People who carry a few door keys lose them at the bottom of a pocket, and many want something better looking than a steel ring with a plastic tag. We want a silver keychain: a ring for the keys, a short chain, and a slim bar pendant that is both the grip and the ornament. It is a gift, often engraved with a name.

The owner adds and removes keys by hand, without tools. Keys must not work themselves off. The chain must swing freely at every joint. The keychain lives in pockets and bags, with sweat, rain and other metal, and gets no care beyond a wipe.

We make giftware and jewellery. We have benches for forming, machining, joining and finishing, and regular suppliers of castings, pressings, leather, plastics, findings, springs, plating and engraving.

| Item | Target or limit |
|---|---|
| Yearly volume | 1,500 |
| Keys to fit (given) | up to 2.5 mm thick, holes from 4.5 mm |
| Opening for the thickest key | at most 10 N by thumbnail, no lasting set |
| Key ring | at most 35 mm outside, at least 22 mm inside |
| Length, pulled straight | 95 to 125 mm |
| Pendant | at least 40 mm of grip; plain flat of at least 25 x 4.5 mm for engraving |
| Pull, pendant to keys | 30 N for ten seconds, nothing opens |
| Mass | 11 to 15 g |
| Surface | silver; two years of daily carrying with no other metal showing |
| Nickel | none in any piece |
| Cost to make | at most 12 euros, with silver at 1 euro a gram |

The designer's answer:

Two load cases matter. One is the thumbnail opening the ring for a 2.5 mm key. The other is the 30 N pull, which passes through every piece in series. The key's 4.5 mm hole limits the wire's section, and the cost limit settles the metal before I draw anything.

**Silver outside, what inside?**

Solid sterling is the obvious metal. At the lightest mass allowed, 11 g, it holds 11 × 0.925 = 10.2 g of silver. That is 10 of the 12 euros, with less than two left for all the work. So the heavy pieces need a cheaper core. Stainless spring steel commonly contains nickel, and carbon steel rusts wherever the silver wears through. Phosphor bronze needs no nickel, does not rust, makes good springs and can be cast. I take it for the key ring, the pendant and the rings that join them, under 0.035 mm of silver, which is as heavy as on good cutlery. There is no nickel underlayer. With a bronze core, the article cannot carry a sterling mark.

**A ring that opens by thumbnail and passes a 4.5 mm hole**

A hoop with a hinged or screwed gate opens easily, but it adds small pieces and a catch or thread that can work loose in a pocket. A split ring is one piece, and its own spring keeps it shut. A key slides in under a free end and travels round until it hangs on both turns.

Both turns must pass through the key's hole together. I choose flat wire, 2.8 mm across the ring and 1.6 mm along its axis, with 0.5 mm edge radii. Two turns and their silver measure 2.9 by 3.3 mm, and about 4.0 mm across the rounded corners. Round wire of the same area would be 2.33 mm in diameter. Two turns of it stack to 4.66 mm and do not pass. The rounded edges also leave a groove for the nail.

The ring is 31 mm outside and 25.4 mm inside. Lifting a free end twists and bends one whole turn, so the lift per newton is πR³(1/EI + 3/GJ). With R = 14.1 mm, I = 0.85 mm⁴, J = 2.4 mm⁴, E = 110 GPa and G = 41 GPa, the rate is about 2.8 N/mm. I form the crossover 0.4 mm lower than it sits, so the ring shuts with 0.4 × 2.8 = 1.1 N. A lift of 2.8 mm, which clears a 2.5 mm key, then takes 3.2 × 2.8 = 9.0 N. With the same wire at the smallest bore allowed, 22 mm, R is 12.4 mm and the force rises to about 13 N. That is too stiff for a thumbnail.

The twist is greatest opposite the tip: 9.0 × 28.2 = 254 N·mm. Divided by 0.24 × 2.8 × 1.6², that gives 148 MPa in shear, equivalent to about 255 MPa in tension. Hard-rolled bronze springs back from about 550 MPa.

The wire is coiled on edge, given its crossover, cut off, stress relieved at low heat and tumbled. It must not be heated to red afterwards, or the spring is lost. The free ends stand 10° either side of the middle of the crossover, which makes 1.94 turns. Their edges are rounded 0.2 mm to lead the key in. The bare turns are 0.07 mm apart, which is exactly two coats of silver. The ring is plated alone on a rack that holds the turns open, so that the flats between them are covered too.

**Joining ring, chain and bar**

The links rub on one another all day, so here I want silver right through. Soldered sterling cable chain is sold by the metre, and five links weigh only about 1 g. I choose oval links of 7.5 by 5.8 mm in 1.2 mm wire. The length limits would allow anything from two to seven. Five make a chain 28 mm long, nearly as long as the ring is wide.

A link is only 3.4 mm wide inside, so it cannot take the doubled key-ring wire together with its neighbour. A round jump ring does that: 7.6 mm outside and 5.2 mm inside, in the same 1.2 mm wire. With both turns and a link in it, about 0.6 mm of play is left after plating, as long as the chain pulls in the ring's plane. A bore of 4.6 mm would jam even so. The same piece joins the pendant at the other end, so there is one jump ring to make, 3,000 a year.

Each jump ring is bent round a mandrel until its ends butt, then laser welded. A torch would soften the whole ring and could melt the solder in the next link. I still size it as wholly soft, since the weld is. At 150 MPa the plastic moment is 150 × 1.2³/6 = 43 N·mm, and the ring collapses at 4 × 43/3.2 = 54 N. Soft sterling, at 75 MPa, would collapse at 27 N, so these rings are bronze too. The narrower sterling links hold 4 × 21.6/2.31 = 37 N.

**The bar**

A round rod gives no flat to engrave, so the pendant is a flat bar, 46 by 6 by 1.8 mm with round ends. An eyelet 5 mm outside with a 3 mm hole stands on its end. A hole through the bar itself would avoid a neck, but I want the bar's outline whole. The eyelet is 1.4 mm thick. The bar swells from that to 1.8 mm and thins again toward the tip.

Blanking needs a die that 1,500 a year would hardly repay, and a 1 mm wall round a hole pierced in 1.8 mm strip tends to distort. The bar's thickness also varies. I choose lost-wax casting. The wax die parts at half thickness, the 1 mm eyelet wall can fill, and the gate goes on the bar's side, where it is ground off and polished out.

**Assembly**

The pendant is tumbled and polished first, while it lies flat. Any name is engraved then, before plating, because a cut deeper than 0.035 mm would show bronze. Five links are cut from the chain. One jump ring is twisted open, hooked through the eyelet and an end link, and closed. The other is closed on the far end link. Both are welded and dressed, and this string is tumbled and plated as one. The key ring, already plated, comes last: the free jump ring is wound on like a key. Its plated wire opens the turns 1.3 mm, which takes (1.3 + 0.4) × 2.8 = 4.8 N.

**Check against the brief**

- Volume: met; no process here needs more than 1,500 a year to make sense.
- Keys: met; about 4.0 mm across the corners against a 4.5 mm hole, and 2.8 mm of lift for a 2.5 mm key. That keys stay on is not shown: the ends close with only 1.1 N, so a loaded ring must be shaken and tugged, and the preload raised if a key creeps in under an end.
- Opening: not shown. The bare wire takes 9.0 N at 255 MPa, but the silver stiffens it by about a tenth, which brings it to about 10 N. The wire must be thinner or the ring wider, and then tested. The crossover's bends stretch the outer skin by 1.6/(2 × 3.2) = 25%, so first samples must be examined for cracks.
- Key ring: met; 31 mm outside and 25 mm inside at the crossover.
- Length: met; about 114 mm pulled taut.
- Pendant: met; 46 mm of grip and a flat of 33 by 5.4 mm. A name cut after plating would show bronze, so names must be ordered before it.
- Pull: met by calculation, to be tested. The links are weakest at 37 N. Soft links and welds start to yield at the skin below 30 N, so they may stretch slightly without opening. The pendant's neck, 2.6 by 1.4 mm, sees about 8 MPa, and its eyelet holds about 80 N. If one half turn of the key ring carried everything, it would see 30 × 14.1/2.09 = 202 MPa.
- Free swing: missed at the upper jump ring. When the chain swings out of the ring's plane, the turns' corners and the link need 3.97 + 1.27 = 5.24 mm, and the plated bore is 5.13 mm. The bare bore must grow from 5.2 mm to more than 5.3 mm.
- Mass: met; about 13.1 g with the plate.
- Surface: to be tested. The plate will wear through first where keys and rings rub: on the key ring, the jump rings and the eyelet. If bronze shows there within two years' wear, they need a thicker coat. Sweat will tarnish the silver, so the test must also show whether a wipe is enough.
- Nickel: none intended, but not shown. Some casting bronzes may contain a little, so the orders must exclude it and the suppliers' certificates confirm it.
- Cost: not costed. The bronze core, the bought chain and the shared jump ring serve it; only about 2 g of silver remains. Casting, welding, plating and handwork must be priced before release.

Two weak spots stay. If the eyelet is held fast, about 2.5 N across the bar's tip bends the neck: 2.5 × 46 = 115 N·mm on 0.85 mm³ is 135 MPa, about where the casting yields. In use the bar mostly swings into line instead, but one wedged in a bag cannot, so the neck must become thicker or wider. And nothing but the hand limits the ring's lift, so too thick a key can spread it for good.

design.py (build123d, millimetres) builds the pieces and their assembly, and ends with product, the parts list, where each made piece names the folder of its shop programs. Its other words: bodies: what moves as one, the first standing still; joints: a tree, each at 0 in the pose drawn; lifted: off the floor for this move; order: each copy with the way it comes from, and how far; show: about six seconds of the product at work; slack: loose by nature, but captive; in_place: wound, tied or threaded where it sits; limbs: a latch, tab or flap that bends as part of its piece; yearly: how many are made in a year; spec: the ratings, loads, sizes and flows of such a product.

FILE: design.py
"""Silver keychain: a split ring, five oval links between two jump rings, and a bar pendant."""
from math import acos, asin, cos, degrees, radians, sin

from build123d import *


PLATING = 0.035

# Both turns together are under 4 across their corners, and pass a door key's hole of 4.5.
RING_D = 31
RING_WIRE_W = 2.8  # across the ring
RING_WIRE_T = 1.6  # along its axis
RING_WIRE_EDGE = 0.5  # leaves a groove between the turns for the thumbnail
RING_GAP = 2 * PLATING  # the turns are plated while held apart, and then press silver on silver
RING_PRELOAD = 0.4  # the crossover is formed this much lower than it sits, so that the ring shuts
RING_END_ANGLE = 10  # from the middle of the crossover to each free end
RING_END_EDGE = 0.2  # tumbled, so that it leads the key in
STEP_R = 2 * RING_WIRE_T  # the two bends of the crossover
LEAD_R = 2 * RING_WIRE_W  # these bends lead into a crossover that is straight in plan
RING_R = (RING_D - RING_WIRE_W) / 2
RING_PITCH = RING_WIRE_T + RING_GAP
STEP_ANGLE = degrees(acos(1 - RING_PITCH / 2 / STEP_R))
STEP_RUN = STEP_R * sin(radians(STEP_ANGLE))
LEAD_ANGLE = degrees(asin(STEP_RUN / (RING_R - LEAD_R)))
STEP_Y = LEAD_R + (RING_R - LEAD_R) * cos(radians(LEAD_ANGLE))
COIL_ANGLE = 360 - RING_END_ANGLE - LEAD_ANGLE

# Chain: five links cut from soldered cable chain, as sold by the metre, and two jump rings of half-hard wire
# A jump ring has a butt joint on -Y, laser welded; the weld is soft, and even a wholly soft ring holds 50 N
WIRE_D = 1.2
JUMP_D = 7.6
LINK_END_R = 2  # an oval of four arcs on the wire's centre line, 7.5 x 5.8 outside
LINK_SIDE_R = 4.3
LINK_END_ANGLE = 120
JUMP_R = (JUMP_D - WIRE_D) / 2
LINK_SIDE_ANGLE = 180 - LINK_END_ANGLE
LINK_A = LINK_END_R + (LINK_SIDE_R - LINK_END_R) * cos(radians(LINK_END_ANGLE / 2))
LINK_B = LINK_SIDE_R - (LINK_SIDE_R - LINK_END_R) * sin(radians(LINK_END_ANGLE / 2))
LINK_ARCS = [  # radius and angle, once round from the middle of a side
    (LINK_SIDE_R, LINK_SIDE_ANGLE / 2),
    (LINK_END_R, LINK_END_ANGLE),
    (LINK_SIDE_R, LINK_SIDE_ANGLE),
    (LINK_END_R, LINK_END_ANGLE),
    (LINK_SIDE_R, LINK_SIDE_ANGLE / 2),
]

# Pendant: bar and eyelet in one casting; lengths from the middle of the eyelet
BAR_START = 2.3
BAR_L = 46
BAR_W = 6
BAR_T = 1.8
EYE_D = 5
EYE_HOLE = 3
EYE_T = 1.4
NECK_R = 0.4
TAPER_START = 3.2  # the bar swells from the eyelet's thickness to its own, and thins again toward its tip
TAPER_L = 6
PENDANT_EDGE = 0.3  # the underside is plain and shaped like the top
BAR_END = BAR_START + BAR_L


def make_split_ring():
    """About Z, with the crossover on +Y and z = 0 between the turns."""
    level = RING_PITCH / 2
    with BuildSketch(Plane.YZ) as wire:
        RectangleRounded(RING_WIRE_W, RING_WIRE_T, RING_WIRE_EDGE)
    step_end = Pos(STEP_RUN, STEP_Y, level) * wire.sketch.face()
    coil_start = Rot(Z=-LEAD_ANGLE) * Pos(0, RING_R, level) * wire.sketch.face()
    free_end = Rot(Z=RING_END_ANGLE) * Pos(0, RING_R, level)
    with BuildPart() as ring:
        revolve(step_end, Axis((STEP_RUN, 0, level - STEP_R), (0, -1, 0)), STEP_ANGLE)
        revolve(step_end, Axis((STEP_RUN, STEP_Y - LEAD_R, 0), (0, 0, -1)), LEAD_ANGLE)
        revolve(coil_start, -Axis.Z, COIL_ANGLE)
        fillet(ring.faces().sort_by_distance(free_end.position)[0].edges(), RING_END_EDGE)
        add(ring.part.rotate(Axis.Y, 180))  # the lower turn is the upper one, turned over
    return ring.part


def make_jump_ring():
    """About Z."""
    with BuildPart() as ring:
        Torus(JUMP_R, WIRE_D / 2)
    return ring.part


def make_link():
    """About Z, the long way along X."""
    with BuildPart() as link:
        with BuildLine():
            point, heading = (0, -LINK_B), (1, 0)
            for radius, angle in LINK_ARCS:
                arc = JernArc(point, heading, radius, angle)
                point, heading = arc @ 1, arc % 1
        with BuildSketch(Plane.YZ):
            with Locations((-LINK_B, 0)):
                Circle(WIRE_D / 2)
        sweep()
    return link.part


def make_pendant():
    """The eyelet about Z, the bar along +X, z = 0 at half thickness."""
    with BuildPart() as pendant:
        with BuildSketch() as outline:
            Circle(EYE_D / 2)
            with Locations((BAR_START + BAR_L / 2, 0)):
                SlotOverall(BAR_L, BAR_W)
            fillet(outline.vertices().filter_by_position(Axis.X, 0, TAPER_START), NECK_R)
            Circle(EYE_HOLE / 2, mode=Mode.SUBTRACT)
        extrude(amount=BAR_T)
        with BuildSketch(Plane.XZ):
            with BuildLine():
                thin, thick = (TAPER_START, EYE_T / 2), (TAPER_START + TAPER_L, BAR_T / 2)
                Spline(thin, thick, tangents=[(1, 0), (1, 0)])
                flat = Line(thick, (BAR_END - TAPER_L, BAR_T / 2))
                tip = TangentArc(flat @ 1, (BAR_END + PENDANT_EDGE, EYE_T / 2), tangent=(1, 0))
                Polyline(tip @ 1, (BAR_END, BAR_T), (-EYE_D, BAR_T), (-EYE_D, thin[1]), thin)
            make_face()
        extrude(amount=BAR_W, both=True, mode=Mode.SUBTRACT)
        rim = pendant.edges().filter_by(lambda edge: edge.bounding_box().min.Z > EYE_T / 4)
        fillet(rim - rim.filter_by(Axis.Y), PENDANT_EDGE)
        mirror(about=Plane.XY)
    return pendant.part


def lying(x, y, z, heading=0, lean=0, dip=0):
    """A piece on the table: its X turned by heading and dipped, and the piece leaning about it."""
    return Pos(x, y, z) * Rot(Z=heading) * Rot(Y=dip) * Rot(X=lean)


RING_AT = lying(-45.8, 6.1, 2.65, lean=-3, dip=-2.5)
JUMPS_AT = [lying(-31.35, 5, 3.65, 0, 107), lying(-2.7, 1, 3.05, -3, 50)]
LINKS_AT = [
    lying(-26.5, 4.8, 3.1, -7, -6),
    lying(-21.6, 4.2, 2.95, -4, 54),
    lying(-17, 3.7, 2.15, -20, -36),
    lying(-12.5, 2.6, 2.15, -28, 32),
    lying(-7.7, 1.5, 2.65, -9, -57),
]
PENDANT_AT = lying(0, 0, 2.2, dip=1.7)

if __name__ == "__main__":
    jump_ring, link = make_jump_ring(), make_link()
    assembly = Compound(children=[
        RING_AT * make_split_ring(),  # Split ring-1
        *[place * jump_ring for place in JUMPS_AT],  # Jump ring
        *[place * link for place in LINKS_AT],  # Link
        PENDANT_AT * make_pendant(),  # Pendant-1
    ])


def spot(place, x=0, y=0, z=0):
    return list((place * Pos(x, y, z)).position)


# From the split ring to the pendant: body, copy, and the point about which it swings on the one before
CHAIN = [
    ("upper jump ring", "Jump ring-1", None),
    *[(f"link {n}", f"Link-{n}", spot(place, WIRE_D / 2 - LINK_A)) for n, place in enumerate(LINKS_AT, 1)],
    ("lower jump ring", "Jump ring-2", spot(LINKS_AT[-1], LINK_A - WIRE_D / 2)),
    ("pendant", "Pendant-1", spot(PENDANT_AT)),
]
TIP_LIFT = 5.5  # degrees: raises the free end 2.8, for a key 2.5 thick
PULL = 30  # newtons along the pendant, which swings in line; with its eyelet held fast, 2.5 across its tip bend the neck


def swung(round_the_ring, each_link, pendant):
    links = {f"link {n} swing.turn": each_link for n in range(2, len(LINKS_AT) + 1)}
    return {"round the ring": round_the_ring, **links, "pendant swing.turn": pendant}


product = {
    "name": "Silver keychain with bar pendant",
    "yearly": 1500,
    "pieces": {
        "Split ring": {"folder": "split_ring", "material": "phosphor bronze", "finish": "silver"},
        "Jump ring": {"folder": "jump_ring", "material": "phosphor bronze", "finish": "silver"},
        "Link": {"bought": "cable chain, sterling 925, soldered oval links 7.5 x 5.8, wire 1.2",
                 "material": "sterling silver 925", "finish": "silver", "grams": 0.2},
        "Pendant": {"folder": "pendant", "material": "phosphor bronze", "finish": "silver"},
    },
    "bodies": {"split ring": ["Split ring-1"], **{body: [copy] for body, copy, _ in CHAIN}},
    "joints": [
        # With the keychain picked up, the upper jump ring slides all round the coil; it also rocks and rolls on it
        {"name": "round the ring", "type": "hinge", "on": "split ring", "moves": "upper jump ring",
         "at": spot(RING_AT), "axis": list(Plane(RING_AT).z_dir), "slack": True, "lifted": True},
        # Linked rings also slide in one another; each pair turns about one point
        *[{"name": f"{body} swing", "type": "ball", "on": before[0], "moves": body, "at": at, "axis": [0, 0, 1], "slack": True}
          for before, (body, _, at) in zip(CHAIN, CHAIN[1:])],
    ],
    # Either end opens, by twisting a whole turn, and the opening travels round with the key;
    "limbs": [{"name": "free end", "of": "Split ring-1",
               "box": [[-RING_D, -RING_D, 0], [-STEP_RUN, RING_D, RING_PITCH]],
               "at": spot(RING_AT, -STEP_RUN, RING_WIRE_EDGE - RING_D / 2),
               "axis": list(Plane(RING_AT).x_dir), "range": [0, TIP_LIFT]}],
    # Each jump ring is welded shut as it is hooked in, a join of a piece to itself; all rings are drawn endless
    "order": [
        {"put": ["Pendant-1"]},
        {"group": "chain", "steps": [{"put": [copy], "in_place": "threaded"} for _, copy, _ in CHAIN[1:-2]]},  # as bought
        {"put": ["@chain"], "from": [0, 0, 1], "travel": 10},
        {"put": ["Jump ring-2"], "in_place": "opened"},
        {"put": ["Split ring-1"], "from": [-1, 0, 0], "travel": 20},  # already plated, on its own
        {"put": ["Jump ring-1"], "in_place": "wound"},  # welded on Link-1 and plated with the chain first; goes on like a key
    ],
    "show": [
        {"move": {"free end": TIP_LIFT}, "seconds": 1},
        {"move": {"free end": 0}, "seconds": 0.5},
        {"move": swung(-70, 7, 15), "seconds": 1.5},
        {"move": swung(-35, -7, -35), "seconds": 1.5},
        {"move": swung(0, 0, 0), "seconds": 1.5},
    ],
    "spec": {"size": [110, RING_D, None], "loads": [{"on": "Pendant-1", "newtons": PULL, "way": [1, 0, 0]}]},
}
